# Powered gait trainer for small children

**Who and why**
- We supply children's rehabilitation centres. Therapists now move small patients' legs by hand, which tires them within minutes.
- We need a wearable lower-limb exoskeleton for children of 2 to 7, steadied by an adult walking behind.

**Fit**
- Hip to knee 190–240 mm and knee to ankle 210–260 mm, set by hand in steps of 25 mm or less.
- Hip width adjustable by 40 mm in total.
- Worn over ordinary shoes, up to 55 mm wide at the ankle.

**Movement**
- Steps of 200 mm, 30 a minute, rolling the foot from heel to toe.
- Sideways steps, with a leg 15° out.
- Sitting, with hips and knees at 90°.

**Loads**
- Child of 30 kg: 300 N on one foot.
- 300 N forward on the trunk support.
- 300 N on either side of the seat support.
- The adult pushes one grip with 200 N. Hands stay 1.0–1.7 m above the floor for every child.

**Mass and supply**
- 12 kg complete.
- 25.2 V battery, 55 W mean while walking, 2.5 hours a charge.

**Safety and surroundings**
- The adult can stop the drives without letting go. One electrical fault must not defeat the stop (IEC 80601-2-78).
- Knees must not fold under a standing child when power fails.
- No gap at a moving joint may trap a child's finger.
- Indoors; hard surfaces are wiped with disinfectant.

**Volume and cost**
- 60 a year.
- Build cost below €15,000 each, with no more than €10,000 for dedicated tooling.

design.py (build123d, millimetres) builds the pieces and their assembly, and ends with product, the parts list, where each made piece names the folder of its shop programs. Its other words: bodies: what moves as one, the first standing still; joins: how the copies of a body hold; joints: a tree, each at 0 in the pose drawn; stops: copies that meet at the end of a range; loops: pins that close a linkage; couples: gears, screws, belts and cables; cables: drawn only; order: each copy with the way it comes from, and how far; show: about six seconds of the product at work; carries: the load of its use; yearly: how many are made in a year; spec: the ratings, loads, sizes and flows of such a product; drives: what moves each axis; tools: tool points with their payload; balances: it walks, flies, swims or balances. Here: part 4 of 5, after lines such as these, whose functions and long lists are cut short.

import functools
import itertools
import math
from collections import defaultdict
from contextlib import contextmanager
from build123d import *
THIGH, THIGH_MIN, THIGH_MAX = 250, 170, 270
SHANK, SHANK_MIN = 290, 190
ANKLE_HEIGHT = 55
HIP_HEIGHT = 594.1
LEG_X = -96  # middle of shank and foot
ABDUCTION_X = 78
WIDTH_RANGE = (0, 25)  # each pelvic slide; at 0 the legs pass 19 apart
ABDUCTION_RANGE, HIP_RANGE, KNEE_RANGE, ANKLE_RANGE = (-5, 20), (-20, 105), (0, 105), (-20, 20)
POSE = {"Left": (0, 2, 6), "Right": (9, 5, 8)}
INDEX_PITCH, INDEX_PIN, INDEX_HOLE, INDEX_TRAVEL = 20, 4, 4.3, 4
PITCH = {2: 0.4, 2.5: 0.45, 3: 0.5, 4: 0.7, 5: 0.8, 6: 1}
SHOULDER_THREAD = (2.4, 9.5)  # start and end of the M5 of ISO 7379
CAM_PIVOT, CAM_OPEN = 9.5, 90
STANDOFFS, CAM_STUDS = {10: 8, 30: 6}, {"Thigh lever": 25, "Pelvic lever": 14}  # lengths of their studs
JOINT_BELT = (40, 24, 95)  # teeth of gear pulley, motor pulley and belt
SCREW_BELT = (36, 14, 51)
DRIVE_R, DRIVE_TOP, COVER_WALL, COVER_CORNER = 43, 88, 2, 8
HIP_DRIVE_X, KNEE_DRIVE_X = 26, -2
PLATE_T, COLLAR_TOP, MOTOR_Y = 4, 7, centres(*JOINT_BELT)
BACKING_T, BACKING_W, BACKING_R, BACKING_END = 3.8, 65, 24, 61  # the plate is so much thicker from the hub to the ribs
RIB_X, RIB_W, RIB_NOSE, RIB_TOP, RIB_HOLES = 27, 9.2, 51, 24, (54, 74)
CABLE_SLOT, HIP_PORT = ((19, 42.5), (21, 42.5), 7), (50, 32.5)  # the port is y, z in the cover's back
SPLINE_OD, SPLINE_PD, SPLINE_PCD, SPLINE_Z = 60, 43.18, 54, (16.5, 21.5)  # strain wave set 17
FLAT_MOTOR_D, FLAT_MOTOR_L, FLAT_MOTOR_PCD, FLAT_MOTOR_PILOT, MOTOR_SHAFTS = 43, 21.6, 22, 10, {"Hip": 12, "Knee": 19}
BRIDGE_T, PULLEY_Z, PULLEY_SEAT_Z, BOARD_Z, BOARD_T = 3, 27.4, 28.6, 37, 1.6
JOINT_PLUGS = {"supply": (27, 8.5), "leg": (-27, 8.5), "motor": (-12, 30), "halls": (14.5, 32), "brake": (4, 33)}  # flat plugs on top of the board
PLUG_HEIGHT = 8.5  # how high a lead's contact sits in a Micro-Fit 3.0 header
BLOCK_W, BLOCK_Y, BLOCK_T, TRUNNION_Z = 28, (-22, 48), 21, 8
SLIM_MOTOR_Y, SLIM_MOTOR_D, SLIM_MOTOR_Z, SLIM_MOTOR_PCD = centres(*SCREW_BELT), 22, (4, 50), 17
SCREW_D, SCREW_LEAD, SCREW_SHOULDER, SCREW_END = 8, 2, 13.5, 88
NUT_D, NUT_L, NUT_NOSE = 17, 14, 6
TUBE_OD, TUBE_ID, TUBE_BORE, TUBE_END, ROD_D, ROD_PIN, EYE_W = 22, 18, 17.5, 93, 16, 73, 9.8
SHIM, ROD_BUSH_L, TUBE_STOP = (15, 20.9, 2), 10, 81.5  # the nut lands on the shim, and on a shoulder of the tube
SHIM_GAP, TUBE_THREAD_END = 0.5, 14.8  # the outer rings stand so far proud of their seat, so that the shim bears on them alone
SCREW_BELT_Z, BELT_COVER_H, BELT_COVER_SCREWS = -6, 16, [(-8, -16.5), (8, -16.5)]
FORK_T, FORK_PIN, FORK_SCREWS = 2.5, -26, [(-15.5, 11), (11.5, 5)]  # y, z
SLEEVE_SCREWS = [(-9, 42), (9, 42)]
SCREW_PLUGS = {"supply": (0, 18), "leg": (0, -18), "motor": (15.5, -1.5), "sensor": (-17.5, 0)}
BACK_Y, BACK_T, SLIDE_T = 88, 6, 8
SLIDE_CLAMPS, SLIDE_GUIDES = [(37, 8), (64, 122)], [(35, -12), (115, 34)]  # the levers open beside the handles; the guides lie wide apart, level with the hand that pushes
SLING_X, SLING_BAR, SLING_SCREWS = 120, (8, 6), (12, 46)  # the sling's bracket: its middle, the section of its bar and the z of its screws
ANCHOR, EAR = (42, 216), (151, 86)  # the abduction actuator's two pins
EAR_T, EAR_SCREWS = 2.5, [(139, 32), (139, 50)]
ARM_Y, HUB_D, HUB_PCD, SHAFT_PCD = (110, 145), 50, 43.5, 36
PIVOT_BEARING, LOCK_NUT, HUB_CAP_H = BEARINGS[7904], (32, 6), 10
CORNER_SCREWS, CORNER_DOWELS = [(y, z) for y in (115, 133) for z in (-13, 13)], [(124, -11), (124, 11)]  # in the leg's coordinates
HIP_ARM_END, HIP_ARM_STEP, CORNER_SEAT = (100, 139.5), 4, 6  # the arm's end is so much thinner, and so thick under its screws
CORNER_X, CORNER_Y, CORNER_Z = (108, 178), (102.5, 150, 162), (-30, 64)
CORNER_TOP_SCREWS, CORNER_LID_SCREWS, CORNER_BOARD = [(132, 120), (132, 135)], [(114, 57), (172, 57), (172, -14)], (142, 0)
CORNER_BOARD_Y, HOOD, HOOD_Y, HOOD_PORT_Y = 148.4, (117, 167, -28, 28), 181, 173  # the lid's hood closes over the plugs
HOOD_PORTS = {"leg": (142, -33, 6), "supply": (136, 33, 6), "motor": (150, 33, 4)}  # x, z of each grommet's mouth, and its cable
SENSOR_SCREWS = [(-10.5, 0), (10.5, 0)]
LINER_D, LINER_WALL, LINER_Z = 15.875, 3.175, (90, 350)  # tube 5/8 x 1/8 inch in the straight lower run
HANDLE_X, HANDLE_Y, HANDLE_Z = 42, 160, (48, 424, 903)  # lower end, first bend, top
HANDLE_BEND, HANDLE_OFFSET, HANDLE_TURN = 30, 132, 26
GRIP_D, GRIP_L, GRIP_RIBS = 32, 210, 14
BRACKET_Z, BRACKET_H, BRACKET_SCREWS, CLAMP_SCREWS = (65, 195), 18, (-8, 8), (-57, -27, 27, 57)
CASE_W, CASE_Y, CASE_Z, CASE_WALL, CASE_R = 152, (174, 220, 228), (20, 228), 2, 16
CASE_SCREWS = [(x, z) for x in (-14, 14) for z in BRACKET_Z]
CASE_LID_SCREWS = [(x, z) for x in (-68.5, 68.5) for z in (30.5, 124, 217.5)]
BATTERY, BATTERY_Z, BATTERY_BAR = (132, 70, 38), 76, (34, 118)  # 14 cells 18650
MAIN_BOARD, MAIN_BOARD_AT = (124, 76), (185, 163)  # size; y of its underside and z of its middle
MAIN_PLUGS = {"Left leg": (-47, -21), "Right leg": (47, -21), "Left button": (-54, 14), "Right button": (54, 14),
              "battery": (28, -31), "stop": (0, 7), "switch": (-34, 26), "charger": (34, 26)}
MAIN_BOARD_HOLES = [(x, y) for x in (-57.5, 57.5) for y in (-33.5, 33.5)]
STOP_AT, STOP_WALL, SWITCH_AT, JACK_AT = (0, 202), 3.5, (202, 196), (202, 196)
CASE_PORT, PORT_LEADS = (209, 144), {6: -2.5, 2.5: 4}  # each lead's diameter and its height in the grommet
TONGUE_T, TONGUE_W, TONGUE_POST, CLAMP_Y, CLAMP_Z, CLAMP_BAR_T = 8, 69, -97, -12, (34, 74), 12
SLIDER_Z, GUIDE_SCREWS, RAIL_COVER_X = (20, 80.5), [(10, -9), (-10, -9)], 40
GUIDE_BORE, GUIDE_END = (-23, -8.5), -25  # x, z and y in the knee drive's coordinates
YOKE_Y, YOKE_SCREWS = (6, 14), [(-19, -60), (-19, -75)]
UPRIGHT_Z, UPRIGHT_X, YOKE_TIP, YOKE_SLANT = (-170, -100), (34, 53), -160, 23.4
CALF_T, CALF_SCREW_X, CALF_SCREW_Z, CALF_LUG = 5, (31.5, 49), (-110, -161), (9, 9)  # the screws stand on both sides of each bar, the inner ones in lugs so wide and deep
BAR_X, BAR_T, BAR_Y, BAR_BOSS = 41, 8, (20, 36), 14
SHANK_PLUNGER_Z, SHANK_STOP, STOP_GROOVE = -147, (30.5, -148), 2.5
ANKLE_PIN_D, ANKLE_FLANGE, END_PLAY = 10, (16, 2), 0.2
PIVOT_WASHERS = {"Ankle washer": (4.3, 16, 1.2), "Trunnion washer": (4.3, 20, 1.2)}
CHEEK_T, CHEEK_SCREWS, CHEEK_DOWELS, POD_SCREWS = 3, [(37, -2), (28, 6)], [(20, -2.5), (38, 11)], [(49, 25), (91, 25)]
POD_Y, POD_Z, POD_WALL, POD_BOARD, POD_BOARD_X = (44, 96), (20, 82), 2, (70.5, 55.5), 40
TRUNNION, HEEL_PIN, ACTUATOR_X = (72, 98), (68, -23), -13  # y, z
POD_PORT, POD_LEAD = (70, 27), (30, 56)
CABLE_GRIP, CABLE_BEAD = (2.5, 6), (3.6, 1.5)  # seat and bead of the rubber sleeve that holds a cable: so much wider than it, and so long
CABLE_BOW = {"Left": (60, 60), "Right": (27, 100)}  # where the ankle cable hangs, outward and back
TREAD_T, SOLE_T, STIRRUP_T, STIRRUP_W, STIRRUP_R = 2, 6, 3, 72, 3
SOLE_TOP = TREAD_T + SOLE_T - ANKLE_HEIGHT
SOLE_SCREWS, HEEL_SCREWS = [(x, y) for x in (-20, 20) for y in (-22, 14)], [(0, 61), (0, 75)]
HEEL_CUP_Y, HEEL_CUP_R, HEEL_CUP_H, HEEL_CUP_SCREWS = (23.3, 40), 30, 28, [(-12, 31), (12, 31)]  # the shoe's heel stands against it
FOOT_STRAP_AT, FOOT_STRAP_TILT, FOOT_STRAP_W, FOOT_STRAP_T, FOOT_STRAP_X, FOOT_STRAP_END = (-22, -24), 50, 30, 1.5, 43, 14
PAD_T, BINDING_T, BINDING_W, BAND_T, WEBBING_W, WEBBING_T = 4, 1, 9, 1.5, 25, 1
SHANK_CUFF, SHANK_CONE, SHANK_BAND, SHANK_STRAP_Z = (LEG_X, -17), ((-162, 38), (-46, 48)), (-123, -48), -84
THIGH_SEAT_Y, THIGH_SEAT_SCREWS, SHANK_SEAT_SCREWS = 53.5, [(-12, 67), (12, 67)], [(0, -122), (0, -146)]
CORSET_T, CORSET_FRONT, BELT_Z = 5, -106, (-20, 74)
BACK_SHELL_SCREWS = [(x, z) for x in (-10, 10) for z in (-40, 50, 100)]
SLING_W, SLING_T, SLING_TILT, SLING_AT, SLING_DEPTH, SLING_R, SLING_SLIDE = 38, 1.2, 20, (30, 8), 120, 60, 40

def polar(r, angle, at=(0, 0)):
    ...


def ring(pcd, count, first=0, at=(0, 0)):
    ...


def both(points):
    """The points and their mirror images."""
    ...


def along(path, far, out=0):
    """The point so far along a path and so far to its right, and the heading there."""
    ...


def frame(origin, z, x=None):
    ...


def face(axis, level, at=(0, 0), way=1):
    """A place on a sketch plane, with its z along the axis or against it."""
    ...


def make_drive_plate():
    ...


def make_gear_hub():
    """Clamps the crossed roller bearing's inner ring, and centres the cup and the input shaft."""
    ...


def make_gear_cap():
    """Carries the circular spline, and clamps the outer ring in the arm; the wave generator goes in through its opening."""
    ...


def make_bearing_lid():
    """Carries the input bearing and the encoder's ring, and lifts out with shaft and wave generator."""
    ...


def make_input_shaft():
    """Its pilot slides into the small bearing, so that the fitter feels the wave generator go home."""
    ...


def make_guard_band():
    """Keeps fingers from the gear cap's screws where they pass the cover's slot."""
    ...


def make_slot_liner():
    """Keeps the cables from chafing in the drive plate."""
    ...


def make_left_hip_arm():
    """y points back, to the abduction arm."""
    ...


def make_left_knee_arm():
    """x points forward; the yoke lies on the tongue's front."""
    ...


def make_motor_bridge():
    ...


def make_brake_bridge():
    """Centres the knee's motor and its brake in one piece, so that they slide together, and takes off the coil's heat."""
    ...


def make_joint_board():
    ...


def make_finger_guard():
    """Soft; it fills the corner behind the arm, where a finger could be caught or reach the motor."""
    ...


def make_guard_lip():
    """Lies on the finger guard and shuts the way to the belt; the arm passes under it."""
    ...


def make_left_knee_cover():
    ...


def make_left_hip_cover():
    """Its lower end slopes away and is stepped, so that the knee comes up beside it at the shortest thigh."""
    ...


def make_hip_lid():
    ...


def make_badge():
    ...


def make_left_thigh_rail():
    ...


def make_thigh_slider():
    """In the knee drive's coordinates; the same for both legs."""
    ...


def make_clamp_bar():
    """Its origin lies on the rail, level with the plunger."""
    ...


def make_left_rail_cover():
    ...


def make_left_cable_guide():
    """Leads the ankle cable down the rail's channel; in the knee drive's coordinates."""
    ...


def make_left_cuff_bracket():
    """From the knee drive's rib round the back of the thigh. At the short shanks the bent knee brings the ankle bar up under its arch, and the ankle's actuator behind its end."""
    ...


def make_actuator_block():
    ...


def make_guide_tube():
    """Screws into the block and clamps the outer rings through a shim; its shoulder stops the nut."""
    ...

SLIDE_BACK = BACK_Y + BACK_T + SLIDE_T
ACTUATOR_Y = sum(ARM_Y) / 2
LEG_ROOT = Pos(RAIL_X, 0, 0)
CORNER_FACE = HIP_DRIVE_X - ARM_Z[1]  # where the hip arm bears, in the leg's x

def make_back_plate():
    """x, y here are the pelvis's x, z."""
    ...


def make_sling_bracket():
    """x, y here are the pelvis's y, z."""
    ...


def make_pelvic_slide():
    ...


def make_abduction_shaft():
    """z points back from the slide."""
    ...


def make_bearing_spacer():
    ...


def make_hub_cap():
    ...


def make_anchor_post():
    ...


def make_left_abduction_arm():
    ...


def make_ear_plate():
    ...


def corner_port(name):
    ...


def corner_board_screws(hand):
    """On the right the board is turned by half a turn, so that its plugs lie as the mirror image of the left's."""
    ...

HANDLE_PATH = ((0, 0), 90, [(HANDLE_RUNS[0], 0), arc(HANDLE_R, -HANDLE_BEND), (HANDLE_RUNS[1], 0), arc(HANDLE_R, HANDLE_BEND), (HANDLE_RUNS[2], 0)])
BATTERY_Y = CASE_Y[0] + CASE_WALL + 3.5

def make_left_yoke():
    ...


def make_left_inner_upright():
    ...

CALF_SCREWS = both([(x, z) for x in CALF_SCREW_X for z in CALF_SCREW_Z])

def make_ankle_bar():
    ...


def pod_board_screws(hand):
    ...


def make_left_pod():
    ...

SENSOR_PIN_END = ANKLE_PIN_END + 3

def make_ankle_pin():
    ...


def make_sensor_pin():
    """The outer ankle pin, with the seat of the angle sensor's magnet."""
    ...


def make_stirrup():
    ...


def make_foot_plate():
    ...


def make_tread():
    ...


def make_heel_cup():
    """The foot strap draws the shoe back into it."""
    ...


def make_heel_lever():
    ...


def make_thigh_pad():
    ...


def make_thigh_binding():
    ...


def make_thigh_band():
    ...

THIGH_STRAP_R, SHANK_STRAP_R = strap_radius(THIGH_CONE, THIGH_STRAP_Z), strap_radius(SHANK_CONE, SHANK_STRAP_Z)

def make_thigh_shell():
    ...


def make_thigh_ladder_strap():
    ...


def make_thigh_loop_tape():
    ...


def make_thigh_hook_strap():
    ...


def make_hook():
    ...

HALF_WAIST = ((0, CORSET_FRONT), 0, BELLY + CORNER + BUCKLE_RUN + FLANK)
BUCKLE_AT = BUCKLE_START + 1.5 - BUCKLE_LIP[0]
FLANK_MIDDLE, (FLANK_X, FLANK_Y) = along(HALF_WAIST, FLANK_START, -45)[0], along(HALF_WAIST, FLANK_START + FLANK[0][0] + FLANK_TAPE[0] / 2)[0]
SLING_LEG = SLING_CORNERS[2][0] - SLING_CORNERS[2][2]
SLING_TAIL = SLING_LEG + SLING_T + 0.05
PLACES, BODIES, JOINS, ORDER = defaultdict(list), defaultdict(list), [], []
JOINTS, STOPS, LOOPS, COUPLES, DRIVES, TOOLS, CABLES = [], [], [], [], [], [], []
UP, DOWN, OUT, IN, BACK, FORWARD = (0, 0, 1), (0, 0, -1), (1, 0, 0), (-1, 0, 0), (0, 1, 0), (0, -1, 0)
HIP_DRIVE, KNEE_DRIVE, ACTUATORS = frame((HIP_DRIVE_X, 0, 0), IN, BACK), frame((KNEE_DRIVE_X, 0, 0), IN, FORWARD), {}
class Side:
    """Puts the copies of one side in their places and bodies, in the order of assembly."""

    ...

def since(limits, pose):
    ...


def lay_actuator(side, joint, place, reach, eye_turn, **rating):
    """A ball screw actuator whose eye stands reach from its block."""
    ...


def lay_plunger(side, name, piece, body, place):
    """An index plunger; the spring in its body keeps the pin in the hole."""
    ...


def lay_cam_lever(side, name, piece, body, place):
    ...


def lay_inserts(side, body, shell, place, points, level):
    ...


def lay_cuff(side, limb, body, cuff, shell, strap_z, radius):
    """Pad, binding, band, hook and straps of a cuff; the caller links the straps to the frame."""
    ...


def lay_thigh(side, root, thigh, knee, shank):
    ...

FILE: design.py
def lay_foot(side, foot):
    body, sole = side.own("foot"), foot * Pos(0, 0, SOLE_TOP - SOLE_T)
    plate = side.put("Foot plate", body, sole)
    with side.aside(side.own("stirrup"), foot):
        stirrup = side.put("Stirrup", body, foot)
        pins = [side.put(piece, body, foot * face("X", way * STIRRUP_W / 2, way=way), DOWN, 20, weld=stirrup) for piece, way in (("Sensor pin", 1), ("Ankle pin", -1))]
    side.row("Magnet", body, foot, [(0, 0)], STIRRUP_W / 2 + SENSOR_PIN_END - 2.5, "X", glue=pins[0])
    lever = side.put("Heel lever", body, foot)
    side.put("Heel cup", body, foot * Pos(0, 0, SOLE_TOP))
    side.row("Countersunk screw M4x8", body, foot, SOLE_SCREWS, SOLE_TOP + STIRRUP_T)
    side.row("Countersunk screw M3x8", body, foot, HEEL_CUP_SCREWS, SOLE_TOP + STIRRUP_T)
    side.row("Countersunk screw M4x12", body, sole, HEEL_SCREWS, 0, way=-1)
    side.put("Tread", body, foot * Pos(0, 0, -ANKLE_HEIGHT), DOWN, glue=plate)
    return plate, lever, pins[1]


def lay_foot_straps(side, foot):
    body, place = side.own("foot"), foot * Pos(0, *FOOT_STRAP_AT) * Rot(90 + FOOT_STRAP_TILT, 0, 0)
    for way, strap in ((-1, "Under strap"), (1, "Over strap")):
        side.row("Strap spacer", body, foot, [FOOT_STRAP_AT], way * STIRRUP_W / 2, "X", way)
        side.put(strap, body, place, "wound")  # laid over the shoe, where the two close by hook and loop
        side.row("Strap washer", body, foot, [FOOT_STRAP_AT], way * (FOOT_STRAP_X + FOOT_STRAP_T), "X", way)
        side.row("Button screw M4x12", body, foot, [FOOT_STRAP_AT], way * (FOOT_STRAP_X + FOOT_STRAP_T + 1), "X", way)


def lay_pivot_end(side, washer, screw, body, place, locked_in):
    side.put(washer, body, place, travel=40)
    side.row(screw, body, place, [(0, 0)], PIVOT_WASHERS[washer][2], glue=locked_in)


def lay_ankle(side, ankle, foot):
    joint, body, feet = side.own("ankle"), side.own("ankle frame"), side.own("foot")
    pin = (ankle.inverse() * foot * Pos(ACTUATOR_X, *HEEL_PIN)).position
    trunnion = Vector(ACTUATOR_X, *TRUNNION)
    aim = (pin - trunnion).normalized()
    place = ankle * frame(trunnion - aim * TRUNNION_Z, aim, Vector(OUT).cross(aim))
    plate, lever, axle = lay_foot(side, foot)
    bars, outer = [], BAR_X + BAR_T / 2
    for way in (1, -1):
        with side.aside(f"{joint} bar {way + 2}", ankle, (way, 0, 0)):
            bars.append(side.put("Ankle bar", body, ankle * Pos(way * BAR_X, 0, 0)))
            side.row("Ankle bush", body, ankle, [(0, 0)], way * (BAR_X - BAR_T / 2), "X", -way, press=bars[-1])
            side.row("Dowel pin 4x10", body, ankle, CHEEK_DOWELS, way * (outer + CHEEK_T - 10), "X", way, press=bars[-1])  # they carry the actuator's thrust
    side.put("Angle sensor", body, ankle * face("X", outer))
    side.row("Cap screw M2.5x6", body, ankle, SENSOR_SCREWS, outer + 2, "X")
    lay_pivot_end(side, "Ankle washer", "Button screw M4x8", feet, foot * face("X", -outer - END_PLAY, way=-1), axle)
    with side.aside(side.own("pod"), ankle, BACK):
        pod = side.put(side.own("pod"), body, ankle)
        side.row("Cable grommet", body, ankle, [POD_PORT], outer + 12 - CABLE_GRIP[1], "X", press=pod)
        side.put("Screw board", body, ankle * frame((POD_BOARD_X, *POD_BOARD), IN, BACK), travel=100)
        side.row("Tapping screw 2.9x6.5", body, ankle, pod_board_screws(side.hand), POD_BOARD_X - BOARD_T, "X", -1, travel=100)
    with side.aside(f"{joint} actuator", place, DOWN, 160):
        case, rod, block = lay_actuator(side, joint, place, TRUNNION_Z + (pin - trunnion).length, 90, rated=20, peak=44, speed=100)  # 330 N, 730 N at most, on 61 to 72 mm
        for end, way in zip(BLOCK_Y, (-1, 1)):
            side.row("Trunnion pin", case, place, [(0, TRUNNION_Z)], end, "Y", way)
    side.row("Dowel pin 6x26", feet, foot, [HEEL_PIN], -ACTUATOR_X - 5, "X", -1, press=lever)
    for way in (1, -1):
        with side.aside(f"{joint} cheek {way + 2}", ankle, (way, 0, 0)):
            cheek = side.put("Pod cheek", body, ankle * face("X", outer if way > 0 else -outer - CHEEK_T))
            side.row("Trunnion bush", body, ankle, [TRUNNION], way * outer, "X", -way, press=cheek)
        side.row("Button screw M4x10", body, ankle, CHEEK_SCREWS, way * (outer + CHEEK_T), "X", way)
        side.row("Tapping screw 2.9x9.5", body, ankle, POD_SCREWS, way * (outer + CHEEK_T), "X", way)
        lay_pivot_end(side, "Trunnion washer", "Button screw M4x25", case, ankle * face("X", way * (outer + CHEEK_T + END_PLAY), TRUNNION, way), block)
    lay_foot_straps(side, foot)
    side.joint(case, "hinge", body, case, ankle * Pos(trunnion), OUT)
    LOOPS.append({"between": [rod, feet], "at": side.point(ankle, pin), "axis": side.way(ankle, OUT)})
    TOOLS.append({"on": plate, "at": side.point(foot, (0, -30, SOLE_TOP)), "payload_kg": 2})  # the leg of a child of 30 kg, 4.8 kg, as it weighs at the sole
    return bars


def lay_shank(side, shank, ankle, foot):
    body, middle, cuff = side.own("shank"), shank * Pos(LEG_X, 0, 0), shank * Pos(SHANK_CUFF)
    yoke = side.put(side.own("yoke"), body, shank)
    upright_copy = side.put(side.own("inner upright"), body, shank)
    back = BAR_Y[1] + 0.1
    side.put("Calf plate", body, middle * face("Y", back + CALF_T, way=-1), DOWN)
    side.row("Countersunk screw M4x12", body, middle, CALF_SCREWS, back + CALF_T, "Y")
    with side.aside(side.own("shank shell"), shank, FORWARD):
        shell = side.put("Shank shell", body, cuff)
        lay_inserts(side, body, shell, cuff, SHANK_SEAT_SCREWS, back - SHANK_CUFF[1])
    side.row("Countersunk screw M4x10", body, middle, SHANK_SEAT_SCREWS, back + CALF_T, "Y")
    with side.aside(side.own("ankle frame"), shank, DOWN):
        bars = lay_ankle(side, ankle, foot)
    stop = side.row("Countersunk screw M3x10", body, middle, [SHANK_STOP], -UPRIGHT_X[1], "X", -1)[0]
    names = [side.own(f"{which} shank plunger") for which in ("outer", "inner")]
    pins = [lay_plunger(side, name, "Paddle plunger", body, middle * face("Y", YOKE_Y[1], (way * BAR_X, SHANK_PLUNGER_Z), -1)) for name, way in zip(names, (1, -1))]
    straps = lay_cuff(side, "Shank", body, cuff, shell, SHANK_STRAP_Z, SHANK_STRAP_R)
    JOINS.extend([[straps[0], upright_copy, "tie"], [straps[1], yoke, "linked"]])
    name = side.own("shank length")
    side.joint(name, "slide", body, side.own("ankle frame"), ankle, DOWN, since((SHANK_MIN, SHANK), SHANK), after=dict.fromkeys(names, INDEX_TRAVEL), holds_by=[pins[0], bars[0]])
    STOPS.extend({"joint": name, "at": size - SHANK, "between": [stop, bars[1]]} for size in (SHANK, SHANK_MIN))


def lay_abduction(side, pelvis, hip):
    joint, slide, body = side.own("abduction"), side.own("pelvic slide"), side.own("hip bracket")
    front, back = ARM_Y
    pivot, hub = pelvis * face("Y", SLIDE_BACK, (ABDUCTION_X, 0)), hip * face("Y", back, (ABDUCTION_X, 0))
    plate = side.put("Pelvic slide", slide, pelvis * face("Y", SLIDE_BACK, way=-1))
    shaft = side.put("Abduction shaft", slide, pivot)
    side.row("Button screw M5x10", slide, pivot, ring(SHAFT_PCD, 4, 45), 4)
    post = side.put("Anchor post", slide, pelvis * face("Y", SLIDE_BACK, ANCHOR))
    side.row("Button screw M5x10", slide, pelvis, [ANCHOR], SLIDE_BACK - SLIDE_T + 2, "Y", -1)
    with side.aside(f"{joint} arm", pivot):
        arm = side.put(side.own("abduction arm"), body, hip)
        side.row("Dowel pin 6x14", body, hip * LEG_ROOT, CORNER_DOWELS, CORNER_FACE - 8, "X", press=arm)  # they carry the hip's torque
        for y, piece in ((front + 2, None), (front + 2 + PIVOT_BEARING[2], "Bearing spacer"), (back - 1 - PIVOT_BEARING[2], None)):
            place = hip * face("Y", y, (ABDUCTION_X, 0))
            side.put(piece, body, place) if piece else side.bearing(7904, body, slide, place)
        for level, way in ((front, -1), (back, 1)):
            side.put("Ear plate", body, hip * face("Y", level + EAR_T * (way > 0), way=-1), (0, 0, -way))
            side.row("Button screw M4x10", body, hip, EAR_SCREWS, level + way * EAR_T, "Y", way)
    side.put("Lock nut", slide, pelvis * face("Y", back - 1, (ABDUCTION_X, 0)), glue=shaft)
    side.put("Magnet", slide, pelvis * face("Y", back + HUB_CAP_H + 0.5, (ABDUCTION_X, 0)), glue=shaft)
    side.put("Hub cap", body, hub * Rot(0, 0, 180))
    side.row("Cap screw M3x8", body, hip, ring(HUB_PCD, 3, 90, (ABDUCTION_X, 0)), back + 2.5, "Y")
    side.put("Angle sensor", body, hub * Pos(0, 0, HUB_CAP_H))
    side.row("Cap screw M2.5x6", body, hub, SENSOR_SCREWS, HUB_CAP_H + 2)
    side.joint(joint, "hinge", slide, body, pivot, DOWN, since(ABDUCTION_RANGE, POSE[side.name][0]))  # a leg goes fully inward only while the other goes out
    return plate, post


def lay_hip_corner(side, pelvis, hip, post):
    joint, slide, body = side.own("abduction"), side.own("pelvic slide"), side.own("hip bracket")
    side.put(side.own("corner cover"), body, hip, UP, 100)
    side.row("Button screw M3x10", body, hip, CORNER_TOP_SCREWS, CORNER_Z[1])
    ear, anchor = (pelvis.inverse() * hip * Pos(EAR[0], ACTUATOR_Y, EAR[1])).position, Vector(ANCHOR[0], ACTUATOR_Y, ANCHOR[1])
    aim = (anchor - ear).normalized()
    place = pelvis * frame(ear - aim * FORK_PIN, aim, FORWARD)
    with side.aside(f"{joint} actuator", place, BACK, 100):
        case, rod, _ = lay_actuator(side, joint, place, (anchor - ear).length + FORK_PIN, 0, rated=36, peak=56, speed=60)  # 330 N, 510 N at most, on 111 mm
        side.put("Actuator sleeve", case, place, travel=160)
        side.row("Cap screw M3x40", case, place, SLEEVE_SCREWS, 56)
        for way in (1, -1):
            fork = side.put("Fork plate", case, place * face("X", BLOCK_W / 2 if way > 0 else -BLOCK_W / 2 - FORK_T), (0, 0, way))
            side.row("Button screw M4x8", case, place, FORK_SCREWS, way * (BLOCK_W / 2 + FORK_T), "X", way)
            side.row("Pivot bush", case, place, [(0, FORK_PIN)], way * (BLOCK_W / 2 + FORK_T), "X", way, press=fork)
    side.row("Shoulder screw 6x16", slide, pelvis, [ANCHOR], ACTUATOR_Y + 5, "Y", glue=post)
    side.row("Shoulder screw 6x40", body, hip, [EAR], ARM_Y[0] - EAR_T, "Y", -1, travel=50)
    side.row("Ear spacer", body, hip, [EAR], ARM_Y[1] + EAR_T, "Y")  # keeps the nut off the screw's neck
    side.row("Locking nut M5", body, hip, [EAR], ARM_Y[1] + EAR_T + 3, "Y")
    with side.aside(side.own("corner lid"), hip, BACK):
        lid = side.put(side.own("corner lid"), body, hip)
        for x, z, d in HOOD_PORTS.values():
            way = 1 if z > 0 else -1
            side.row("Cable grommet" if d == 6 else "Lead grommet", body, hip, [(x, HOOD_PORT_Y)], z - way * CABLE_GRIP[1], way=way, press=lid)
        side.put("Screw board", body, hip * face("Y", CORNER_BOARD_Y, CORNER_BOARD), DOWN)
        side.row("Tapping screw 2.9x9.5", body, hip, corner_board_screws(side.hand), CORNER_BOARD_Y, "Y", -1)
    side.row("Tapping screw 2.9x9.5", body, hip, CORNER_LID_SCREWS, CORNER_Y[1] + 3, "Y")
    side.joint(case, "hinge", body, case, pelvis * Pos(ear), BACK)
    LOOPS.append({"between": [rod, slide], "at": side.point(pelvis, anchor), "axis": side.way(pelvis, BACK)})


PELVIS = Pos(0, 0, HIP_HEIGHT)


def leg_frames(name):
    abduction, flexion, bend = POSE[name]
    hip = PELVIS * Pos(ABDUCTION_X, 0, 0) * Rot(0, -abduction, 0) * Pos(-ABDUCTION_X, 0, 0)
    thigh = hip * LEG_ROOT * Rot(-flexion, 0, 0)
    knee = thigh * Pos(0, 0, -THIGH)
    shank = knee * Rot(bend, 0, 0)
    ankle = shank * Pos(LEG_X, 0, -SHANK)
    return hip, hip * LEG_ROOT, thigh, knee, shank, ankle, ankle * Rot(flexion - bend, 0, 0)

def lay_leg(side, guides):
    hip, root, thigh, knee, shank, ankle, foot = leg_frames(side.name)
    _, flexion, bend = POSE[side.name]
    with side.aside(side.own("pelvic slide"), PELVIS, BACK):
        slide, post = lay_abduction(side, PELVIS, hip)
    levers = [side.own(f"{which} pelvic lever") for which in ("lower", "upper")]
    studs = [lay_cam_lever(side, name, "Pelvic lever", "pelvis", PELVIS * frame((x, SLIDE_BACK, z), BACK, OUT)) for name, (x, z) in zip(levers, SLIDE_CLAMPS)]
    with side.aside(side.own("leg"), root, OUT, 250):
        lay_thigh(side, root, thigh, knee, shank)
        with side.aside(side.own("shank"), shank, FORWARD, 150):
            lay_shank(side, shank, ankle, foot)
        side.row("Button screw M5x20", side.own("shank"), shank, YOKE_SCREWS, YOKE_Y[0], "Y", -1)
    side.row("Cap screw M5x16", side.own("hip bracket"), root, CORNER_SCREWS, CORNER_FACE + CORNER_SEAT, "X")
    lay_hip_corner(side, PELVIS, hip, post)
    name = side.own("hip width")  # the dowels in their slots carry the leg
    side.joint(name, "slide", "pelvis", side.own("pelvic slide"), PELVIS * Pos(ABDUCTION_X, SLIDE_BACK, 0), OUT, WIDTH_RANGE, after=dict.fromkeys(levers, CAM_OPEN), holds_by=[studs[0], slide])
    STOPS.extend({"joint": name, "at": at, "between": [pin, slide]} for at, pin in zip(WIDTH_RANGE[::-1], guides))
    side.joint(side.own("hip"), "hinge", side.own("hip bracket"), side.own("thigh"), thigh, IN, since(HIP_RANGE, flexion))
    side.joint(side.own("knee"), "hinge", side.own("knee carriage"), side.own("shank"), knee, OUT, since(KNEE_RANGE, bend))
    side.joint(side.own("ankle"), "hinge", side.own("ankle frame"), side.own("foot"), ankle, IN, since(ANKLE_RANGE, bend - flexion))


HANDLE = PELVIS * Pos(HANDLE_X, HANDLE_Y, HANDLE_Z[0]) * Rot(0, 0, HANDLE_TURN)
HANDLE_TOP = HANDLE * Pos(HANDLE_OFFSET, 0, HANDLE_Z[2] - HANDLE_Z[0])


def lay_handle(side, brackets):
    with side.aside(side.own("handle"), PELVIS, BACK):
        tube = side.put("Handle tube", "pelvis", HANDLE, clamp=brackets)
        side.put("Handle liner", "pelvis", HANDLE, DOWN, LINER_Z[1] + 10, glue=tube)
        side.put("Grip", "pelvis", HANDLE_TOP * Pos(0, 0, -GRIP_L), travel=GRIP_L + 20, press=tube)  # stretched on over wet grip glue
        side.put("Tip cap", "pelvis", HANDLE_TOP, glue=tube)
        side.put("Tube plug", "pelvis", HANDLE, DOWN, press=tube)
        side.unit([(side.own("button body"), "pelvis"), (side.own("button"), "pelvis")], HANDLE_TOP * Pos(0, 0, 6))
    return tube


def lay_back_case(side, other):
    put, row = functools.partial(side.put, body="pelvis"), functools.partial(side.row, body="pelvis", place=PELVIS, axis="Y")
    floor, top = CASE_Y[0] + CASE_WALL, PELVIS * Pos(*STOP_AT, CASE_Z[1])
    case = put("Back case", place=PELVIS, way=BACK)
    row("Button screw M4x10", points=CASE_SCREWS, level=floor, travel=60)
    put("Main board", place=PELVIS * frame((0, *MAIN_BOARD_AT), BACK, IN))
    row("Tapping screw 2.9x9.5", points=[(x, MAIN_BOARD_AT[1] + z) for x, z in MAIN_BOARD_HOLES], level=MAIN_BOARD_AT[0] + BOARD_T, travel=60)
    put("Battery pad", place=PELVIS * frame((0, floor, BATTERY_Z), BACK, IN), glue=case)
    put("Battery", place=PELVIS * frame((0, BATTERY_Y, BATTERY_Z), BACK, IN))
    put("Battery bar", place=PELVIS * frame((0, BATTERY_Y + BATTERY[2], 0), BACK, IN))
    row("Tapping screw 2.9x9.5", points=[(0, z) for z in BATTERY_BAR], level=BATTERY_Y + BATTERY[2] + 2)
    side.unit([("Emergency stop body", "pelvis"), ("Emergency stop head", "pelvis")], top)
    put("Panel nut M16", place=top * face("Z", -STOP_WALL, way=-1), travel=36)
    put("Main switch", place=PELVIS * frame((CASE_W / 2, *SWITCH_AT), OUT, UP), snap=case)
    put("Charging socket", place=PELVIS * face("X", -CASE_W / 2, JACK_AT, -1))
    put("Panel nut M8", place=PELVIS * face("X", CASE_WALL - CASE_W / 2, JACK_AT), travel=20)
    for each in (side, other):
        each.put("Grommet", "pelvis", PELVIS * face("X", CASE_W / 2, CASE_PORT), travel=20, snap=case)
    put("Case lid", place=PELVIS, way=BACK)
    row("Tapping screw 2.9x9.5", points=CASE_LID_SCREWS, level=CASE_Y[1] + 3)


def lay_corset(side, other, shell, brackets):
    corset = side.put("Corset", "pelvis", PELVIS, "wound", glue=shell)
    edge = side.put("Corset binding", "pelvis", PELVIS, "wound", sew=corset)
    at, heading = along(HALF_WAIST, BUCKLE_AT, BINDING_T)
    buckles = {z: [each.unit([("Buckle plug", "pelvis"), ("Buckle socket", "pelvis")], PELVIS * frame((*at, z), polar(1, heading - 90), polar(1, heading))) for each in (side, other)] for z in BELT_Z}
    for z in BELT_Z:  # looped round the buckles' bars, and sewn on itself
        side.put("Side belt", "pelvis", PELVIS * Pos(0, 0, z), "threaded", sew=[*[half for _, half in buckles[z]], corset])  # shut in between back shell and back plate
    for each in (side, other):
        each.put("Flank tape", "pelvis", PELVIS * face("X", FLANK_X + BINDING_T, (FLANK_Y, 0)), "wound", sew=edge)
    hang = PELVIS * Pos(0, *SLING_AT) * Rot(90 + SLING_TILT, 0, 0)
    slides = [each.put("Sling slide", "pelvis", hang * Pos((SLING_LEG + SLING_TAIL) / 2, -SLING_SLIDE, 0), FORWARD) for each in (side, other)]
    side.put("Seat sling", "pelvis", hang, "threaded", linked=brackets, sew=slides)  # each end goes round its bracket's bar, and is looped and sewn on the middle bar of the slide that sets the depth
    belts = [side.put("Front belt", "pelvis", PELVIS * Pos(0, 0, z), "threaded") for z in BELT_Z]  # round the bar of each plug, whose ladder lock pinches it under its lip
    belly = side.put("Belly pad", "pelvis", PELVIS, "wound", sew=belts)
    side.put("Belly binding", "pelvis", PELVIS, "wound", sew=belly)


def lay_out(left, right):
    plate = left.put("Back plate", "pelvis", PELVIS * face("Y", BACK_Y + BACK_T, way=-1))
    guides = [side.row("Dowel pin 6x14", "pelvis", PELVIS, SLIDE_GUIDES, BACK_Y, "Y", press=plate) for side in (left, right)]
    hangers = [side.put("Sling bracket", "pelvis", PELVIS * face("X", SLING_X - SLING_BAR[0] / 2), IN) for side in (left, right)]
    left.row("Countersunk screw M4x12", "pelvis", PELVIS, both([(SLING_X, z) for z in SLING_SCREWS]), BACK_Y + BACK_T, "Y")
    for side, pins in zip((left, right), guides):
        lay_leg(side, pins)
    brackets = [left.put("Handle bracket", "pelvis", PELVIS * Pos(0, 0, z), BACK) for z in BRACKET_Z]
    left.row("Button screw M6x16", "pelvis", PELVIS, [(x, z) for x in BRACKET_SCREWS for z in BRACKET_Z], BACK_Y, "Y", -1)
    with left.aside("back shell", PELVIS, FORWARD):
        shell = left.put("Back shell", "pelvis", PELVIS)
        lay_inserts(left, "pelvis", shell, PELVIS, BACK_SHELL_SCREWS, BACK_Y)
    left.row("Button screw M4x12", "pelvis", PELVIS, BACK_SHELL_SCREWS, BACK_Y + BACK_T, "Y")
    tubes = [lay_handle(side, brackets) for side in (left, right)]
    for z in BRACKET_Z:
        left.put("Handle clamp", "pelvis", PELVIS * Pos(0, 0, z), BACK, clamp=tubes)
        left.row("Cap screw M5x20", "pelvis", PELVIS, [(x, z) for x in CLAMP_SCREWS], CASE_Y[0] - 5.5, "Y")
    lay_back_case(left, right)
    lay_corset(left, right, shell, hangers)


LEFT, RIGHT = Side("Left", 1), Side("Right", -1)
lay_out(LEFT, RIGHT)


# ---------------------------------------------------------------- cables
# Rails: PACK, 25.2 V from the battery through a fuse of 30 A. BRANCH: PACK behind a fuse of 3 A; the charger feeds it through a diode.
# ON, 25.2 V 0.3 A: BRANCH behind the main switch; it gives the main board's 5 V and 3.3 V 0.4 A.
# BUS, 25.2 V 30 A: PACK behind a relay of 35 A, whose coil runs from ON through one contact of the emergency stop, one of the red handle button,
# and a latch that either of them clears; the controller keeps it open while charging.
# Each leg, 15 A: BUS behind a soft-starting transistor and a fuse of 15 A. The other contacts of the stop and of the red button clear a second latch, which holds the transistors on;
# only a new start sets the two latches again. The controller reads BUS and both legs, and will not start with a welded relay or a shorted transistor.
# One chain of cables (6 x 0.5 mm2 and a CAN pair) serves a leg: case, abduction board, hip board, knee board, ankle board, whose second socket stays free.
# Each pole has three cores, and each core a crimp contact of its own in every plug, with 5 A at most.
# The boards hold their draw from the supply to 2 A (abduction), 5 A (hip), 5 A (knee) and 3 A (ankle), which is 15 A; each makes its own 5 V and 3.3 V.
# Abduction and ankle: motor (7.5 A peak in its windings) and Hall sensors on the motor lead, and the angle sensor on its own lead, to the screw board beside them.
# Hip and knee: motor (7.5 A peak in its windings) and Hall sensors on two flat leads to the joint board; the encoder's read head is soldered to that board.
# Without power every board shorts its motor's windings, so that the joint gives way only slowly.
# Knee brake: from the knee board's pulsed brake output, which gives a mean of 24 V 0.125 A for 0.2 s and then 12 V, 0.75 W, whatever the pack's voltage.
# It closes when the leg's supply drops; a thumb on its lever, at the back of the knee, frees it. The handle buttons' leads run down the tubes; the red one's has four cores.
SOCKET_Z = BOARD_Z + BOARD_T + 1.5


def cable(side, d, *runs):
    """Each run is a body, a place and stations in it: x, y, z and the cable's heading."""
    through = [[body, side.point(place, station[:3]), side.way(place, Vector(station[3]).normalized())] for body, place, *stations in runs for station in stations]
    CABLES.append({"d": d, "finish": "black rubber", "through": through})


def plug(name, high=8):
    """Where a lead leaves a plug of the main board."""
    x, y = MAIN_PLUGS[name]
    return -x, MAIN_BOARD_AT[0] + BOARD_T + high, MAIN_BOARD_AT[1] + y


def socket_turn(way, level):
    """From under the joint board, round its edge and into the chain plug on that side."""
    x, y = way * JOINT_PLUGS["supply"][0], JOINT_PLUGS["supply"][1] - 7.5
    return [(x, y - 5, level, FORWARD), (x, y - 5, SOCKET_Z, BACK), (x, y, SOCKET_Z, BACK)]


def socket_loop(way, level):
    """From the chain plug on that side, round the cover's free half, and under the board on the other."""
    x, y = way * JOINT_PLUGS["supply"][0], JOINT_PLUGS["supply"][1] - 7.5
    return [(x, y, SOCKET_Z, FORWARD), (x, y - 5, SOCKET_Z, FORWARD), (0, -29, (SOCKET_Z + level) / 2, (-way, 0, -0.1)), (way * -25.5, 0, level, BACK), (way * -25, 20, level, BACK)]


def wire_leg(side):
    hip, _, thigh, knee, shank, ankle, _ = leg_frames(side.name)
    bracket, upper, carriage, lower, frame_body = (side.own(name) for name in ("hip bracket", "thigh", "knee carriage", "shank", "ankle frame"))
    hip_drive, knee_drive, board, ports = thigh * HIP_DRIVE, knee * KNEE_DRIVE, CORNER_BOARD_Y + BOARD_T + PLUG_HEIGHT, HOOD_PORT_Y
    (leg, supply, motor, sensor), wall, (port_y, port_z) = map(corner_port, SCREW_PLUGS), CASE_W / 2, CASE_PORT
    thick, thin = (port_z + v for v in PORT_LEADS.values())

    def grommet(name, inward):
        """Through a grommet of the corner's hood."""
        x, z, _ = HOOD_PORTS[name]
        way = math.copysign(1, z) * (-1 if inward else 1)
        return [(x, ports, level, (0, 0, way)) for level in (math.copysign(HOOD[3] - 2, z), z + math.copysign(2, z))[::-1 if inward else 1]]

    for name, (x, z) in (("leg", leg), ("supply", supply), ("motor", motor)):
        cable(side, 2.5, (bracket, hip, grommet(name, True)[1], (x, board + 6, z, FORWARD), (x, board, z, FORWARD)))
    cable(side, 6, ("pelvis", PELVIS, (*plug("Left leg", 6), BACK), (wall - 10, port_y, thick, OUT), (wall + 3, port_y, thick, OUT), (116, 218, 146, (1, 0.3, -0.2))),
          (bracket, hip, (140, 214, 96, (0, -0.5, -1)), *grommet("supply", True)))
    entry = (DRIVE_R - 3, *HIP_PORT, IN)
    cable(side, 6, (bracket, hip, *grommet("leg", False), (143, 178, -100, DOWN), (144, 134, -156, FORWARD)),  # the loop is long enough for sitting
          (upper, hip_drive, (DRIVE_R + 42, 92, HIP_PORT[1], (-0.1, -1, 0)), (DRIVE_R + 8, *HIP_PORT, IN), entry))
    cable(side, 1.6, (upper, hip_drive, entry, (35.5, *HIP_PORT, IN), (28.5, 40, 30, FORWARD), *socket_turn(1, 29.5)))
    cable(side, 2.5, (bracket, hip, (ABDUCTION_X, ARM_Y[1] + HUB_CAP_H + 7, 0, BACK), (ABDUCTION_X + 12, ports, 0, OUT), (HOOD[0] + 1, ports, 0, OUT), (sensor[0], board + 6, sensor[1], FORWARD), (sensor[0], board, sensor[1], FORWARD)))
    cable(side, 4, (bracket, hip, *grommet("motor", False), (136, 172, 110, (-0.3, -0.1, 1))),
          (side.own("abduction actuator"), ACTUATORS[side.own("abduction")], (-30, SLIM_MOTOR_Y, 58, UP), (-15, SLIM_MOTOR_Y, 73, OUT), (0, SLIM_MOTOR_Y, 58, DOWN), (0, SLIM_MOTOR_Y, SLIM_MOTOR_Z[1], DOWN)))
    groove, (near, level), (far, _), _ = HIP_DRIVE_X + TONGUE_T - 1.6, *CABLE_SLOT
    cable(side, 2.5, (upper, hip_drive, *socket_loop(-1, 31), (21, 34, 30, (-0.2, 1, -0.3)), (near, level, 20, DOWN), (near - 1.5, level, -3, DOWN)),  # flat, with a loop that rolls as the thigh is set
          (upper, thigh, (groove, 16.5, -51, DOWN), (groove, 16.5, -106, DOWN), (36, 16.5, -130, DOWN), (36, 16.5, -190, DOWN)),
          (carriage, knee, (36, 16.5, 21, DOWN), (28, 16.5, 13, IN), (20, 16.5, 21, UP), (20, 16.5, 34, UP), (12, 17.5, level, IN)),
          (carriage, knee_drive, (1 - near, level, 4, UP), (1 - near, level, 19, UP), (-22, 33, 28.5, (-0.6, -1, 0)), (-27, 20, 28.5, FORWARD), *socket_turn(-1, 28.5)))
    (x, z), (out, back) = GUIDE_BORE, CABLE_BOW[side.name]
    cable(side, 2.5, (carriage, knee_drive, *socket_loop(1, 32.5), (x, 34, 32.5, BACK), (-1 - far, level, 24, DOWN), (-1 - far, level, 3 - BACKING_T, DOWN), (x, 34, z, FORWARD), (x, SLIDER_Z[0] + 2, z, FORWARD)))
    cable(side, 6, (carriage, knee_drive, (x, SLIDER_Z[0] + 2, z, FORWARD), (x, GUIDE_END - 2, z, FORWARD)),
          (lower, shank, (-5 + 0.4 * out, 0.6 * back, -85, (out / 85, back / 140, -1)), (out, back, -165, DOWN)),
          (frame_body, ankle, (85 + 0.45 * out, 40 + 0.45 * back, 58, (-1, 1.3 - back / 50, -1)), (BAR_X + 18, *POD_PORT, IN), (BAR_X + 1, *POD_PORT, IN)))
    for body, drive in ((upper, hip_drive), (carriage, knee_drive)):  # flat; they leave the motor on the gear's side, and rise outside the belt
        for name, d, mouth in (("motor", 1.6, 8), ("halls", 1, 5)):
            x, y = side.hand * JOINT_PLUGS[name][0], JOINT_PLUGS[name][1] + mouth
            way = math.copysign(1, x)
            cable(side, d, (body, drive, (*polar(FLAT_MOTOR_D / 2, -90 + 41 * way, (0, MOTOR_Y)), RIB_TOP - 4, (0.5 * way, -0.5, 1)), (15 * way, 45.5, 27, UP), (15 * way, 45.5, 35, UP), (x, y + 2, SOCKET_Z, FORWARD), (x, y, SOCKET_Z, FORWARD)))
    brake_x, brake_y = JOINT_PLUGS["brake"]
    cable(side, 2, (carriage, knee_drive, (side.hand * brake_x, MOTOR_Y - 15.5, BOARD_Z + 8.8, FORWARD), (side.hand * brake_x, brake_y + 4, BOARD_Z + 3.7, FORWARD)))
    inside = POD_BOARD_X - BOARD_T - PLUG_HEIGHT
    chain, _, motor, sensor = ((POD_BOARD[0] + x, POD_BOARD[1] - y) for x, y in SCREW_PLUGS.values())
    cable(side, 2.5, (frame_body, ankle, (BAR_X + 1, *POD_PORT, IN), (inside, *POD_PORT, IN), (inside - 16, chain[0] - 8, (POD_PORT[1] + chain[1]) / 2, (0, 0.2, 1)), (inside - 4, *chain, OUT), (inside, *chain, OUT)))
    cable(side, 3, (side.own("ankle actuator"), ACTUATORS[side.own("ankle")], (0, SLIM_MOTOR_Y, SLIM_MOTOR_Z[1], UP)), (frame_body, ankle, (10, 79, 43, BACK), (15, 88, 50, (0.3, -0.1, 1)), (inside, *motor, OUT)))
    cable(side, 2.5, (frame_body, ankle, (BAR_X + 8.5, 5.3, -5.3, (0, 1, -1)), (BAR_X + 5, 30, -14, (-0.3, 1, 0)), (POD_LEAD[0] + 4, 52, -3, (-0.5, 0.6, 1)), (*POD_LEAD, 16, UP), (*POD_LEAD, 24, UP),
                      (POD_LEAD[0] - 7, sensor[0], sensor[1] - 10, UP), (inside + 2, *sensor, OUT)))
    stations = [(*along(HANDLE_PATH, far)[0], along(HANDLE_PATH, far)[1]) for far in itertools.accumulate(size for size, _ in HANDLE_PATH[2][:-1])]
    tube = [(x, 0, z, (-polar(1, heading)[0], 0, -polar(1, heading)[1])) for x, z, heading in reversed(stations)]
    cable(side, 2.5, ("pelvis", HANDLE_TOP, (0, 0, -14, DOWN)), ("pelvis", HANDLE, *tube, (0, 0, -3, DOWN)),
          ("pelvis", PELVIS, (58, 164, 31, (1, 0.2, 0)), (82, 174, 62, UP), (92, 190, 100, UP), (94, 201, 136, UP), (wall + 3, port_y, thin, IN), (wall - 6, port_y, thin, IN), (*plug("Left button", 6), FORWARD)))


def wire_case():
    top, wall = BATTERY_Z + BATTERY[1] / 2, CASE_W / 2
    for way in (1, -1):  # each has both its leads
        x, y, z = plug("battery")
        cable(LEFT, 3, ("pelvis", PELVIS, (x + 2.5 * way, y + 14, top, UP), (x + 2.5 * way, y + 14, z - 11, UP), (x + 2.5 * way, y, z, FORWARD)))
        x, y, z = plug("switch")
        cable(LEFT, 2.5, ("pelvis", PELVIS, (wall - 17, SWITCH_AT[0], SWITCH_AT[1] + 3.5 * way, IN), (x + 10, y + 12, z + 6 + 3.5 * way, (-1, 0, -0.5)), (x - 2.5 * way, y, z, FORWARD)))
        x, y, z = plug("charger")
        cable(LEFT, 1.6, ("pelvis", PELVIS, (13 - wall, JACK_AT[0], JACK_AT[1] + 1.5 * way, OUT), (x - 10, y + 10, z + 6 + 1.5 * way, (1, 0, -0.5)), (x + 1.25 * way, y, z, FORWARD)))
        x, y, z = plug("stop")
        for row in (1, -1):
            cable(LEFT, 1.6, ("pelvis", PELVIS, (3 * way, STOP_AT[1] + 4 * row, CASE_Z[1] - 34, DOWN), (2.5 * way * (1 + row / 2), STOP_AT[1] + 2 * row, z + 10, DOWN), (2.5 * way * (1 + row / 2), y, z, FORWARD)))


wire_leg(LEFT)
wire_leg(RIGHT)
wire_case()


# ---------------------------------------------------------------- pieces
PINK, OLIVE, SILVER, STEEL, ZINC = "#d81b72 paint", "#8a8468 aluminium", "aluminium", "stainless steel", "zinc steel"
AL7075, AL6061, SS303, SS304, NYLON = "aluminium 7075-T6", "aluminium 6061-T6", "stainless steel 303", "stainless steel 304", "PA12"


def made(material, finish, *names, **more):
    return {name: {"folder": name.lower().replace(" ", "_"), "material": material, "finish": finish, **more} for name in names}


def handed(*names):
    return [f"{side} {name}" for name in names for side in POSE]


def thread(male, d, pitch, start, end, points=((0, 0),)):
    return [{"male": male, "d": d, "pitch": pitch, "from": [*at, start], "to": [*at, end]} for at in points]


def bought(name, grams, finish="steel", material="steel", threads=()):
    return {"bought": name, "grams": grams, "finish": finish, "material": material, **({"threads": threads} if threads else {})}


STANDARDS = {"Cap screw": "ISO4762", "Button screw": "ISO7380", "Countersunk screw": "ISO10642", "Tapping screw": "TAPPING"}
STRAIN_WAVE = "strain wave reducer, short cup component set 17, 100 to 1, 16 N m rated, 37 N m peak"
FLAT_MOTOR = "flat brushless motor 43 x 22, open rotor, 24 V 60 W, 0.13 N m at 4800 rpm, Hall sensors"
SLIM_MOTOR = "four-pole brushless motor 22 x 46, 24 V 80 W, 0.045 N m, Hall sensors"
BALL_SCREW = "ball screw and nut 8 x 2, thread 75 long, 1.3 kN, end and nut nose to drawing"
ROLLER_BEARING = "crossed roller bearing 50 x 66 x 8, sealed"
PIVOT, THRUST = "angular contact ball bearing 7904, 20 x 37 x 9", "angular contact ball bearing 726, 6 x 19 x 6, one of a pair matched back to back"
BRAKE = "spring-applied brake 0.2 N m, 24 V 3 W, bore 4, 32 x 10, with hand release"
STOP = "emergency stop button 16 mm, latching, two opening contacts 24 V 3 A"
BUTTONS = {"blue": "push button 12 mm, blue, closing contact 24 V 1 A", "red": "push button 12 mm, red, two opening contacts 24 V 1 A"}
BUCKLE = "side release buckle 25 mm, acetal"
BLACK, WHITE = "black plastic", "white plastic"
PIECES = {
    **made(AL7075, PINK, "Drive plate", "Pod cheek"),
    **made(AL7075, PINK, "Actuator block", threads=thread(False, TUBE_OD, 1, BLOCK_T, TUBE_THREAD_END)),
    **made(AL7075, SILVER, "Guide tube", threads=thread(True, TUBE_OD, 1, SCREW_SHOULDER + SHIM[2], BLOCK_T + 1)),
    **made(AL7075, SILVER, "Gear hub", "Gear cap", "Bearing lid", "Motor bridge", "Brake bridge", "Sling bracket", "Hub cap", "Bearing spacer", "Back plate", "Calf plate", "Foot plate", "Heel lever",
           *handed("thigh rail", "cuff bracket", "yoke", "inner upright", "abduction arm")),
    **made(AL7075, OLIVE, "Trunnion pin", "Thigh slider", "Clamp bar", "Ankle bar", "Push rod", "Pelvic slide", "Fork plate", "Ear plate", *handed("hip arm", "knee arm")),
    **made(AL6061, SILVER, "Handle tube", "Handle liner", "Handle bracket", "Handle clamp", "Battery bar"),
    **made(AL6061, "#d81b72 aluminium", "Tip cap"),
    **made(AL7075, "white paint", "Hook"),
    **made("PET", BLACK, "Guard band", "Guard lip", "Slot liner"),
    **made(SS303, STEEL, "Input shaft", "Abduction shaft", "Anchor post"),
    **made(SS304, STEEL, "Stirrup", "Ankle pin", "Sensor pin", "Badge"),
    **made(NYLON, PINK, "Belt cover", "Actuator sleeve", "Back case", "Case lid", "Back shell", "Thigh shell", "Shank shell", "Hip lid", "Heel cup",
           *handed("hip cover", "knee cover", "rail cover", "cable guide", "corner cover", "corner lid", "pod")),
    **made("FR4", "green plastic", "Joint board", "Screw board", "Main board"),
    **made("foam", "#ec5a9e fabric", "Corset", "Belly pad", "Thigh pad", "Shank pad"),  # foam with cloth laminated to both faces
    **made("foam", "black foam", "Battery pad", "Finger guard"),
    **made("rubber", "black rubber", "Tread"),
    **made("fabric", "#e2075c fabric", "Thigh band", "Shank band"),
    **made("fabric", "white fabric", "Corset binding", "Belly binding", "Thigh binding", "Shank binding", "Front belt", "Side belt", "Seat sling", "Flank tape",
           "Thigh ladder strap", "Thigh loop tape", "Thigh hook strap", "Shank ladder strap", "Shank loop tape", "Shank hook strap", "Under strap", "Over strap"),
    # Metric screws are of class 10.9 or 12.9. Each is set with medium threadlocker, which the joins name as glue only on pivots and lock nuts
    **{name: {"bought": f"{standard} {name.split()[-1]}", "finish": ZINC} for name in PLACES for kind, standard in STANDARDS.items() if name.startswith(kind)},
    **{f"Bearing {size} {which} ring": {"bought": f"BEARING {size}"} for size in (684, 688) for which in ("outer", "inner")},
    **{f"Shoulder screw 6x{long}": bought(f"shoulder screw ISO 7379, 6 x {long}, M5, class 12.9, zinc flake", round(3.7 + 0.22 * long), ZINC, "alloy steel 12.9",
                                          thread(True, 5, PITCH[5], *[-long - size for size in SHOULDER_THREAD])) for long in (16, 40)},
    **{f"Standoff M3x{high}": bought(f"aluminium hexagon standoff M3 x {high}, stud {stud}", round(0.06 * high + 0.1, 1), SILVER, "aluminium",
                                     thread(True, 3, PITCH[3], 0, -stud) + thread(False, 3, PITCH[3], high, high - min(6, high - 0.8))) for high, stud in STANDOFFS.items()},
    **{f"Dowel pin {d}x{long}": bought(f"hardened dowel pin {d} m6 x {long}, steel, ISO 8734", round(0.0061 * d * d * long, 2), "ground steel", "hardened steel, 60 HRC") for d, long in ((3, 10), (4, 10), (6, 26))},
    "Dowel pin 6x14": {"bought": "ISO2338 6x14"}, "Shim ring": bought("support washer DIN 988, 15 x 21 x 2, hardened", 2.6, "ground steel", "hardened steel, 45 HRC"),
    "Insert M4": {"bought": "INSERT M4x6"}, "Strap washer": bought("large or penny washer ISO7093 M4, 12 x 1, zinc steel", 0.8, ZINC),
    "Strap rivet": {**bought("tubular rivet with washer 3 mm, rim 6, for a grip of 2, nickel-plated brass", 0.2, "nickel", "brass"), "set": True},
    "Eyelet": {**bought("long eyelet with washer 4 mm, rim 7.5, for a grip of 4, nickel-plated brass", 0.3, "nickel", "brass"), "set": True},
    "Sling slide": bought("three-bar slide for 38 mm webbing, acetal, 1 kN", 4, WHITE, "acetal (POM)"),
    **{name: bought(f"large or penny washer M4, {od} x {thick}, stainless", round(0.0062 * thick * (od ** 2 - bore ** 2), 1), STEEL, SS304) for name, (bore, od, thick) in PIVOT_WASHERS.items()},
    "Thin nut M6": {"bought": "ISO4035 M6"}, "Locking nut M5": {"bought": "ISO7040 M5"}, "Panel nut M8": {"bought": "ISO4035 M8x1"},
    "O-ring": {"bought": "ORING 66x1"}, "Magnet": {"bought": "MAGNET 6x2.5"}, "Main switch": {"bought": "SWITCH rocker"}, "Charging socket": {"bought": "JACK 5.5x2.1"},
    "Panel nut M16": bought("fixing ring M16 x 1, 20 x 4", 1, BLACK, "PA6", thread(False, 16, 1, 0, 4)),
    "Lock nut": bought("slotted lock nut KM 4, M20 x 1, 32 x 6", 19, threads=thread(False, 20, 1, 0, LOCK_NUT[1])),
    "Bearing 726 outer ring": bought(THRUST, 5), "Bearing 726 inner ring": bought(THRUST, 3),
    "Bearing 7904 outer ring": bought(PIVOT, 23), "Bearing 7904 inner ring": bought(PIVOT, 13),
    "Output bearing outer ring": bought(ROLLER_BEARING, 45), "Output bearing inner ring": bought(ROLLER_BEARING, 39),
    "Circular spline": bought(STRAIN_WAVE, 48, threads=thread(False, 3, PITCH[3], *SPLINE_Z[::-1], ring(SPLINE_PCD, 8))),
    "Flexspline": bought(STRAIN_WAVE, 16), "Wave generator": bought(STRAIN_WAVE, 36),
    **{f"{joint} motor stator": bought(f"{FLAT_MOTOR}, shaft {shaft} long", 68, threads=thread(False, 3, PITCH[3], 0, -5.5, ring(FLAT_MOTOR_PCD, 3, 90))) for joint, shaft in MOTOR_SHAFTS.items()},
    **{f"{joint} motor rotor": bought(f"{FLAT_MOTOR}, shaft {shaft} long", 45) for joint, shaft in MOTOR_SHAFTS.items()},
    "Screw motor stator": bought(SLIM_MOTOR, 85, "black paint", threads=thread(False, 3, PITCH[3], 0, 5, ring(SLIM_MOTOR_PCD, 2))), "Screw motor rotor": bought(SLIM_MOTOR, 25),
    "Ball screw": bought(BALL_SCREW, 31, threads=thread(True, 6, 1, SCREW_BELT_Z - 7, SCREW_BELT_Z - 1)), "Ball nut": bought(BALL_SCREW, 22, threads=thread(True, 12, 1, 0, NUT_NOSE)),
    "Brake body": bought(BRAKE, 45, "blackened steel"), "Brake disc": bought(BRAKE, 5), "Brake lever": bought(BRAKE, 8, "red paint"),
    **{name: bought(f"timing pulley GT2, {teeth} teeth, belt 6, D bore", grams, SILVER, "aluminium")
       for name, teeth, grams in (("Gear pulley", JOINT_BELT[0], 9), ("Joint motor pulley", JOINT_BELT[1], 4), ("Screw pulley", SCREW_BELT[0], 7), ("Screw motor pulley", SCREW_BELT[1], 1))},
    **{name: bought(f"timing belt GT2, {teeth} teeth, 6 wide", grams, "black rubber", "rubber") for name, teeth, grams in (("Joint belt", JOINT_BELT[2], 1.5), ("Screw belt", SCREW_BELT[2], 0.8))},
    "Encoder ring": bought("magnetic code ring 33 x 45 x 1.5 for an absolute encoder", 5, "blackened steel"),
    "Encoder reader": bought("read head of the absolute encoder, 3.3 V 20 mA, SPI, for soldering to a board", 1, BLACK, "PA6"),
    "Angle sensor": bought("magnetic angle sensor, 5 V 15 mA, three leads", 4, BLACK, "PA6"),
    "Rod bush": bought("wrapped composite bush 16 x 18 x 10", 4, "bronze"), "Eye bush": bought("wrapped composite bush 6 x 8 x 8", 1.2, "bronze"),
    "Pivot bush": bought("flanged polymer bush 6 x 7 x 4.5", 0.1, BLACK, "acetal (POM)"), "Ankle bush": bought("flanged polymer bush 10 x 12 x 7", 0.5, BLACK, "acetal (POM)"),
    "Trunnion bush": bought("flanged polymer bush 10 x 12 x 4", 0.3, BLACK, "acetal (POM)"),
    "Strap spacer": bought("aluminium spacer 4.3 x 12 x 7", 1.9, SILVER, "aluminium"), "Ear spacer": bought("aluminium spacer 5.2 x 10 x 3", 0.5, SILVER, "aluminium"),
    **{name: bought(f"cam lever clamp M5, lever 46, stud cut to {long}", 11, "black paint", "aluminium") for name, long in CAM_STUDS.items()},
    **{f"{name} stud": bought(f"cam lever clamp M5, lever 46, stud cut to {long}", 11, STEEL, threads=thread(True, 5, PITCH[5], -long, -long + 12)) for name, long in CAM_STUDS.items()},
    "Ring plunger body": bought("index plunger M8 x 1 with pull ring, pin 4, travel 4, sprung", 7, "blackened steel", threads=thread(True, 8, 1, 0, -15)),
    "Ring plunger": bought("index plunger M8 x 1 with pull ring, pin 4, travel 4, sprung", 6, "blackened steel"),
    "Paddle plunger body": bought("short index plunger M8 x 1 with paddle, pin 4, travel 4, sprung", 3, STEEL, threads=thread(True, 8, 1, 0, -5.5)),
    "Paddle plunger": bought("short index plunger M8 x 1 with paddle, pin 4, travel 4, sprung", 3, BLACK, "PA6"),
    "Grip": bought("ribbed foam grip 20 x 32 x 210", 20, "black foam", "foam"),
    **{f"{side} button body": bought(name, 6, STEEL, threads=thread(True, 12, 0.75, 0, -8)) for side, name in zip(POSE, BUTTONS.values())},
    **{f"{side} button": bought(name, 1, f"{colour} plastic", "PC") for side, (colour, name) in zip(POSE, BUTTONS.items())},
    "Emergency stop body": bought(STOP, 14, "yellow plastic", "PA6", thread(True, 16, 1, 0, -9.5)), "Emergency stop head": bought(STOP, 6, "red plastic", "PA6"),
    "Grommet": bought("rubber two-hole grommet for a hole of 16, grips cables of 6 and 2.5", 2, "black rubber", "rubber"),
    "Cable grommet": bought("rubber strain-relief grommet for a cable of 6, 8.8 x 6, with a bead", 0.3, "black rubber", "rubber"),
    "Lead grommet": bought("rubber strain-relief grommet for a cable of 4, 6.8 x 6, with a bead", 0.2, "black rubber", "rubber"),
    "Tube plug": bought("barbed rubber plug for tube 20 x 2, grips a cable of 2.5", 2, "black rubber", "rubber"),
    "Battery": bought("lithium-ion pack 7S2P of 18650 cells, 25.2 V 5.8 Ah 30 A, with protection board and thermistor", 710, "blue plastic", "PVC"),
    "Buckle socket": bought(BUCKLE, 4, WHITE, "acetal (POM)"), "Buckle plug": bought(BUCKLE, 3, WHITE, "acetal (POM)"),
}


def copies(name, piece):
    return [place * piece for place in PLACES[name]]


if __name__ == "__main__":
    assembly = Compound(children=[
        *copies("Back plate", make_back_plate()),  # Back plate
        *copies("Sling bracket", make_sling_bracket()),  # Sling bracket
        *copies("Pelvic slide", make_pelvic_slide()),  # Pelvic slide
        *copies("Abduction shaft", make_abduction_shaft()),  # Abduction shaft
        *copies("Anchor post", make_anchor_post()),  # Anchor post
        *copies("Left abduction arm", make_left_abduction_arm()),  # Left abduction arm
        *copies("Bearing spacer", make_bearing_spacer()),  # Bearing spacer
        *copies("Ear plate", make_ear_plate()),  # Ear plate
        *copies("Hub cap", make_hub_cap()),  # Hub cap

        *copies("Drive plate", make_drive_plate()),  # Drive plate
        *copies("Left hip arm", make_left_hip_arm()),  # Left hip arm
        *copies("Gear hub", make_gear_hub()),  # Gear hub
        *copies("Input shaft", make_input_shaft()),  # Input shaft
        *copies("Gear cap", make_gear_cap()),  # Gear cap
        *copies("Guard band", make_guard_band()),  # Guard band
        *copies("Slot liner", make_slot_liner()),  # Slot liner
        *copies("Bearing lid", make_bearing_lid()),  # Bearing lid
        *copies("Finger guard", make_finger_guard()),  # Finger guard
        *copies("Guard lip", make_guard_lip()),  # Guard lip
        *copies("Motor bridge", make_motor_bridge()),  # Motor bridge
        *copies("Brake bridge", make_brake_bridge()),  # Brake bridge
        *copies("Joint board", make_joint_board()),  # Joint board
        *copies("Left hip cover", make_left_hip_cover()),  # Left hip cover
        *copies("Left thigh rail", make_left_thigh_rail()),  # Left thigh rail
        *copies("Hip lid", make_hip_lid()),  # Hip lid
        *copies("Left rail cover", make_left_rail_cover()),  # Left rail cover
        *copies("Left knee arm", make_left_knee_arm()),  # Left knee arm
        *copies("Thigh slider", make_thigh_slider()),  # Thigh slider
        *copies("Left cable guide", make_left_cable_guide()),  # Left cable guide
        *copies("Left knee cover", make_left_knee_cover()),  # Left knee cover
        *copies("Badge", make_badge()),  # Badge
        *copies("Left cuff bracket", make_left_cuff_bracket()),  # Left cuff bracket
        *copies("Clamp bar", make_clamp_bar()),  # Clamp bar
        *copies("Thigh shell", make_thigh_shell()),  # Thigh shell
        *copies("Thigh pad", make_thigh_pad()),  # Thigh pad
        *copies("Thigh binding", make_thigh_binding()),  # Thigh binding
        *copies("Thigh band", make_thigh_band()),  # Thigh band
        *copies("Hook", make_hook()),  # Hook
        *copies("Thigh ladder strap", make_thigh_ladder_strap()),  # Thigh ladder strap
        *copies("Thigh loop tape", make_thigh_loop_tape()),  # Thigh loop tape
        *copies("Thigh hook strap", make_thigh_hook_strap()),  # Thigh hook strap
        *copies("Left yoke", make_left_yoke()),  # Left yoke
        *copies("Left inner upright", make_left_inner_upright()),  # Left inner upright
        *copies("Foot plate", make_foot_plate()),  # Foot plate
        *copies("Stirrup", make_stirrup()),  # Stirrup
        *copies("Heel lever", make_heel_lever()),  # Heel lever
        *copies("Heel cup", make_heel_cup()),  # Heel cup
        *copies("Tread", make_tread()),  # Tread
        *copies("Ankle bar", make_ankle_bar()),  # Ankle bar
        *copies("Ankle pin", make_ankle_pin()),  # Ankle pin
        *copies("Sensor pin", make_sensor_pin()),  # Sensor pin
        *copies("Left pod", make_left_pod()),  # Left pod
        *copies("Actuator block", make_actuator_block()),  # Actuator block
        *copies("Guide tube", make_guide_tube()),  # Guide tube
